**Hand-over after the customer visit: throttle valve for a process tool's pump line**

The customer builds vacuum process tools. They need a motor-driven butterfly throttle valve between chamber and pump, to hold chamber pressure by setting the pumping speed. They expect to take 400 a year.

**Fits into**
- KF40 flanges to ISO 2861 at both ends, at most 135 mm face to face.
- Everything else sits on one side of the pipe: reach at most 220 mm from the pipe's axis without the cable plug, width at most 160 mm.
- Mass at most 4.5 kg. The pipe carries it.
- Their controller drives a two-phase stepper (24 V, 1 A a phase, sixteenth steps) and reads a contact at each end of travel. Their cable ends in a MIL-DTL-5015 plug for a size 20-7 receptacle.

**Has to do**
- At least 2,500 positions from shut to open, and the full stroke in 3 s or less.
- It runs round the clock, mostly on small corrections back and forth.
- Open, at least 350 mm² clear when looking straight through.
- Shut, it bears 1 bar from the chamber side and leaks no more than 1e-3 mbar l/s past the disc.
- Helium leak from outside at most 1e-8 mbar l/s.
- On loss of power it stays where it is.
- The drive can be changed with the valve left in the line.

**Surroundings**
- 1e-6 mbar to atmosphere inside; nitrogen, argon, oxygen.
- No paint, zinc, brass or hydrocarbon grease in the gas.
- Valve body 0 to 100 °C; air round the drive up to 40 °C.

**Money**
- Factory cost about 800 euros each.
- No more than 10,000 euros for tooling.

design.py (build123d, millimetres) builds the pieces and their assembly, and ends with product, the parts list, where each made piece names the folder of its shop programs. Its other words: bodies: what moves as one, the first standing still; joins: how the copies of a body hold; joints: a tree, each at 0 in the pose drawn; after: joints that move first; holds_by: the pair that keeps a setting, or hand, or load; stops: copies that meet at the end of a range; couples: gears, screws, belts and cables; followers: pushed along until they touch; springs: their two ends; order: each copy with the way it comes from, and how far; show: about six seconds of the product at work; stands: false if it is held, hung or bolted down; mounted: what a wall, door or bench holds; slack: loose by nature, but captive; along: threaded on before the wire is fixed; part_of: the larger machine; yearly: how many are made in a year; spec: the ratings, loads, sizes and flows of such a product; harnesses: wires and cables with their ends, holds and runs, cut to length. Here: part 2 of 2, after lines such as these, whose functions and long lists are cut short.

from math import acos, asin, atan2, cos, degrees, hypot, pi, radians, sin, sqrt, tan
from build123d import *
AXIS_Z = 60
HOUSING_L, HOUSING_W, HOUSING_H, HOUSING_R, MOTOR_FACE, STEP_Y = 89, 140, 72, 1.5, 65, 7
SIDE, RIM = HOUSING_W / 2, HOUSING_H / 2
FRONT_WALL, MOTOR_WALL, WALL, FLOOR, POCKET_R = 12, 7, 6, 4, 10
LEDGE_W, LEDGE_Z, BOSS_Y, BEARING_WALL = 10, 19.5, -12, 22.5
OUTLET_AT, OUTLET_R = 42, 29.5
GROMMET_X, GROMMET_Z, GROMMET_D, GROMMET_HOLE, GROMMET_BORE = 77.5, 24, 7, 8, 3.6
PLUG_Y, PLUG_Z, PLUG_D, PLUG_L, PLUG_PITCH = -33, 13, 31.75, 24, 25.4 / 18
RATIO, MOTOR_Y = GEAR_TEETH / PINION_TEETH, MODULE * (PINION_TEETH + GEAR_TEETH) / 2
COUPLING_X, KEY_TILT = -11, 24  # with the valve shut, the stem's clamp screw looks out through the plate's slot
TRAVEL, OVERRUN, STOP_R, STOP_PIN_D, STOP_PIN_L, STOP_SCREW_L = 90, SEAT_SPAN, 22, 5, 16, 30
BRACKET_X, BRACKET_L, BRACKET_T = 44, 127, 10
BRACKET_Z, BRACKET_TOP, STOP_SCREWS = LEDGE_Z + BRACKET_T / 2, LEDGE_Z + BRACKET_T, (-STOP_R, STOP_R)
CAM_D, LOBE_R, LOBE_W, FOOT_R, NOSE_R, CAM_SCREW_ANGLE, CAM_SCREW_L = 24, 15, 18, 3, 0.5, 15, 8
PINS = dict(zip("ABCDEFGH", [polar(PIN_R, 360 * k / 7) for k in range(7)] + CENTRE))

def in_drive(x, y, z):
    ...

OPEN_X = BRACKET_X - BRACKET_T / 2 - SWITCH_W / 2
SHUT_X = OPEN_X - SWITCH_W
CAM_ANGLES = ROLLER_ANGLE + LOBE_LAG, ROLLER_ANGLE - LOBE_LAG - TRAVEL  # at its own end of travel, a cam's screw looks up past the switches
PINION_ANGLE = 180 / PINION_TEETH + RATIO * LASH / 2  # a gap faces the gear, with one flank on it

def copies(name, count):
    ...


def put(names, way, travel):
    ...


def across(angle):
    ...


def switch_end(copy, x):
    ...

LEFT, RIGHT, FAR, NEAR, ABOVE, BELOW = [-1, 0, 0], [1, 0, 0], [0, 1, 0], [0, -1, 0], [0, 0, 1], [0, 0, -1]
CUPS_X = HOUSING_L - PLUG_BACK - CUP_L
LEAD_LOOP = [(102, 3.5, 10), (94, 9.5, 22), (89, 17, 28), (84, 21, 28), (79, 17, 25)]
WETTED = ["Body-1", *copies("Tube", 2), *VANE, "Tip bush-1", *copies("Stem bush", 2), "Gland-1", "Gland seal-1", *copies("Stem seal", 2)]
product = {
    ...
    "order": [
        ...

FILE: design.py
        {"group": "gear", "steps": [
            {"put": ["Gear-1"]}, put([*copies("Stop pin", 2), "Long post-1"], LEFT, 20), put("Split gear-1", LEFT, 20),
            put("Short post-1", LEFT, 20), put("Gear clip-1", ABOVE, 45), put("Gear spring-1", LEFT, 15)]},
        {"group": "stem hub", "steps": [{"put": ["Coupling hub-1"]}, put("Coupling screw-1", across(90 + KEY_TILT), 20)]},
        {"group": "shaft", "steps": [{"put": ["Drive shaft-1"]}, put("Coupling hub-2", LEFT, 15), put("Coupling screw-2", across(KEY_TILT), 20)]},
        *[{"group": f"cam {k}", "steps": [{"put": [f"Cam-{k}"]}, put(f"Cam screw-{k}", across(angle + CAM_SCREW_ANGLE), 15)]}
          for k, angle in enumerate(CAM_ANGLES, 1)],
        {"group": "motor", "steps": [
            {"put": ["Motor-1", "Motor shaft-1"]}, put("Pinion clamp-1", LEFT, 20), put("Pinion-1", LEFT, 20), put("Pinion screw-1", across(90 - PINION_ANGLE), 40)]},
        {"group": "bracket", "steps": [
            {"put": ["Bracket-1"]}, put(["Limit switch-2", "Switch lever-2"], LEFT, 20), put(["Limit switch-1", "Switch lever-1"], LEFT, 20),
            put(copies("Switch screw", 2), LEFT, 20), put(copies("Stop screw", 2), ABOVE, 30), put(copies("Lock nut", 2), ABOVE, 10)]},
        {"group": "drive", "steps": [
            {"put": ["Housing-1"]}, put("Wave washer-1", LEFT, 70), put(["Rear bearing inner-1", "Rear bearing outer-1"], LEFT, 70),
            {"put": ["Front bearing inner-1", "Front bearing outer-1"], "path": [[10, 0, 0], [0, 0, 50]]},
            put("@gear", ABOVE, 70), put("@cam 2", ABOVE, 55), put("@cam 1", ABOVE, 55), put("Shim-1", ABOVE, 45), put("@shaft", LEFT, 70),
            put("Clip-1", ABOVE, 45), put("Gear pin-1", ABOVE, 45),  # a block under the hub takes the pin's force off the bearings
            put("Grommet-1", FAR, 70), put("@motor", RIGHT, 50), put(copies("Motor washer", 4), RIGHT, 55), put(copies("Motor screw", 4), RIGHT, 65),
            put("@bracket", ABOVE, 40), put(copies("Bracket washer", 2), ABOVE, 10), put(copies("Bracket screw", 2), ABOVE, 30),
            put("Connector-1", RIGHT, 20), put(copies("Connector screw", 4), RIGHT, 35)]},
        {"put": ["Body-1"]}, put("Tube-1", BELOW, 10), put("Tube-2", ABOVE, 10),  # the seats are finished after welding
        {"put": ["Tip bush-1"], "path": [[22, 0, 0], [0, 0, 70]]}, put("Stem bush-1", RIGHT, 45),
        put("@disc", BELOW, 75), put("Stem-1", RIGHT, 90),  # a forked mandrel holds the disc in its seat while the stem slides under it
        put("Stem bush-2", RIGHT, 45), put("@gland", RIGHT, 45), put("Gland screw-1", ABOVE, 10),
        put(copies("Disc washer", 2), BELOW, 70), put(copies("Disc screw", 2), BELOW, 70),
        put("Mounting plate-1", RIGHT, 20), put(copies("Body washer", 4), RIGHT, 10), put(copies("Body screw", 4), RIGHT, 25),
        put("@stem hub", RIGHT, 20), put("Coupling slider-1", RIGHT, 10),  # the hub is tightened last, through the slot, with the disc level
        put("@drive", RIGHT, 20), put(copies("Plate washer", 4), LEFT, 10), put(copies("Plate screw", 4), LEFT, 30),
        put("Cover-1", ABOVE, 10), put(copies("Cover washer", 6), ABOVE, 10), put(copies("Cover screw", 6), ABOVE, 15),
    ],
    "harnesses": [{
        "name": "Drive", "after": "Bracket screw-2",  # the wires reach out through the wall, where the connector is soldered on
        "ends": {
            "motor": {"on": "Motor-1", "by": "lead", "at": in_drive(MOTOR_FACE + OUTLET_AT, MOTOR_Y - OUTLET_R, 0), "out": [0, -0.7, 0.7]},
            "shut": switch_end("Limit switch-1", SHUT_X),
            "open": switch_end("Limit switch-2", OPEN_X),
            "plug": {"on": "Connector-1", "by": "solder", "at": in_drive(CUPS_X, PLUG_Y, PLUG_Z), "out": LEFT,
                     "pins": {pin: in_drive(CUPS_X, PLUG_Y + y, PLUG_Z + z) for pin, (y, z) in PINS.items()}},
        },
        "holds": {
            "grommet": {"by": "Grommet-1", "at": in_drive(GROMMET_X, STEP_Y - WALL / 2, GROMMET_Z), "along": NEAR},
            "tie": {"tie": "Bracket-1", "at": in_drive(BRACKET_X, -42, BRACKET_TOP + 1.5), "along": NEAR},
            "relief": {"tie": "Bracket-1", "at": in_drive(BRACKET_X + BRACKET_T / 2 + 2, -34, BRACKET_Z), "along": NEAR},
            "slack": {"by": "tape", "on": "Housing-1", "at": in_drive(67, WALL + LEDGE_W - SIDE + 2.2, 0), "along": BELOW, "after": "Connector screw-4"},
        },
        "runs": [
            {"via": ["motor", 62, *[in_drive(*p) for p in LEAD_LOOP], "grommet"], "cover": "sleeve"},
            ["grommet", 52, in_drive(72, -10, 26), in_drive(56, -21, 29), "relief"],
            ["relief", 42, in_drive(56, -46, 22), in_drive(64, -51, 12), "slack"],
            ["shut", 44, in_drive(SHUT_X, -24, 33), "tie"],
            ["open", 40, in_drive(OPEN_X, -24, 33), "tie"],
            ["tie", 48, in_drive(51, -52, 29), in_drive(63, -51, 15), "slack"],
            ["slack", 64, in_drive(68, -48, -12), in_drive(68, -38, -13), in_drive(66, -34, 0), "plug"],
        ],
        "wires": [
            ["A+", "motor.1", "plug.A", "AWG24 red", 1], ["A-", "motor.2", "plug.B", "AWG24 white", 1],
            ["B+", "motor.3", "plug.C", "AWG24 green", 1], ["B-", "motor.4", "plug.D", "AWG24 black", 1],
            ["SHUT", "shut.NC", "plug.E", "AWG24 PTFE yellow", 0.01], ["SHUT_COM", "shut.COM", "plug.F", "AWG24 PTFE brown", 0.01],
            ["OPEN", "open.NC", "plug.G", "AWG24 PTFE blue", 0.01], ["OPEN_COM", "open.COM", "plug.H", "AWG24 PTFE grey", 0.01],
        ],
    }],
    "show": [{"move": {"motor": 360}, "seconds": 2}, {"move": {"motor": 100}, "seconds": 1.5},
             {"move": {"motor": 160}, "seconds": 1}, {"move": {"motor": 0}, "seconds": 1.5}],
    "stands": False,
    "mounted": copies("Tube", 2),
    "part_of": "vacuum foreline",
    "spec": {
        "size": [221, 140, 120], "grams": 3700, "volts": 24, "watts": 10,
        "mates": [["Tube-1", "KF40 flange", [0, 0, 0], BELOW], ["Tube-2", "KF40 flange", [0, 0, 2 * AXIS_Z], ABOVE]],
        "vacuum": WETTED, "wetted": WETTED, "meets": ["N2", "Ar", "O2"], "mbar": 1e-6, "bar": 1, "bake_c": 100, "range_c": [0, 100],
        # those temperatures are the valve body's; the air round the drive stays under 40
        "flows": [{"of": "nitrogen", "bar": 1, "in": [0, 0, 5], "out": [0, 0, 2 * AXIS_Z - 5], "open": {"motor": TRAVEL * RATIO}, "shut": {"motor": 0}}],
        "work": [{"drive": "motor", "by": "motor", "out": "valve", "travel": TRAVEL + 2 * OVERRUN, "newtons": 1500, "rated": 550}],  # running torque
        "loads": [{"on": "Disc-1", "newtons": 95, "way": ABOVE}, {"joint": "valve", "newton_metres": 3.2}],  # 1 bar; the motor stalled
    },
}
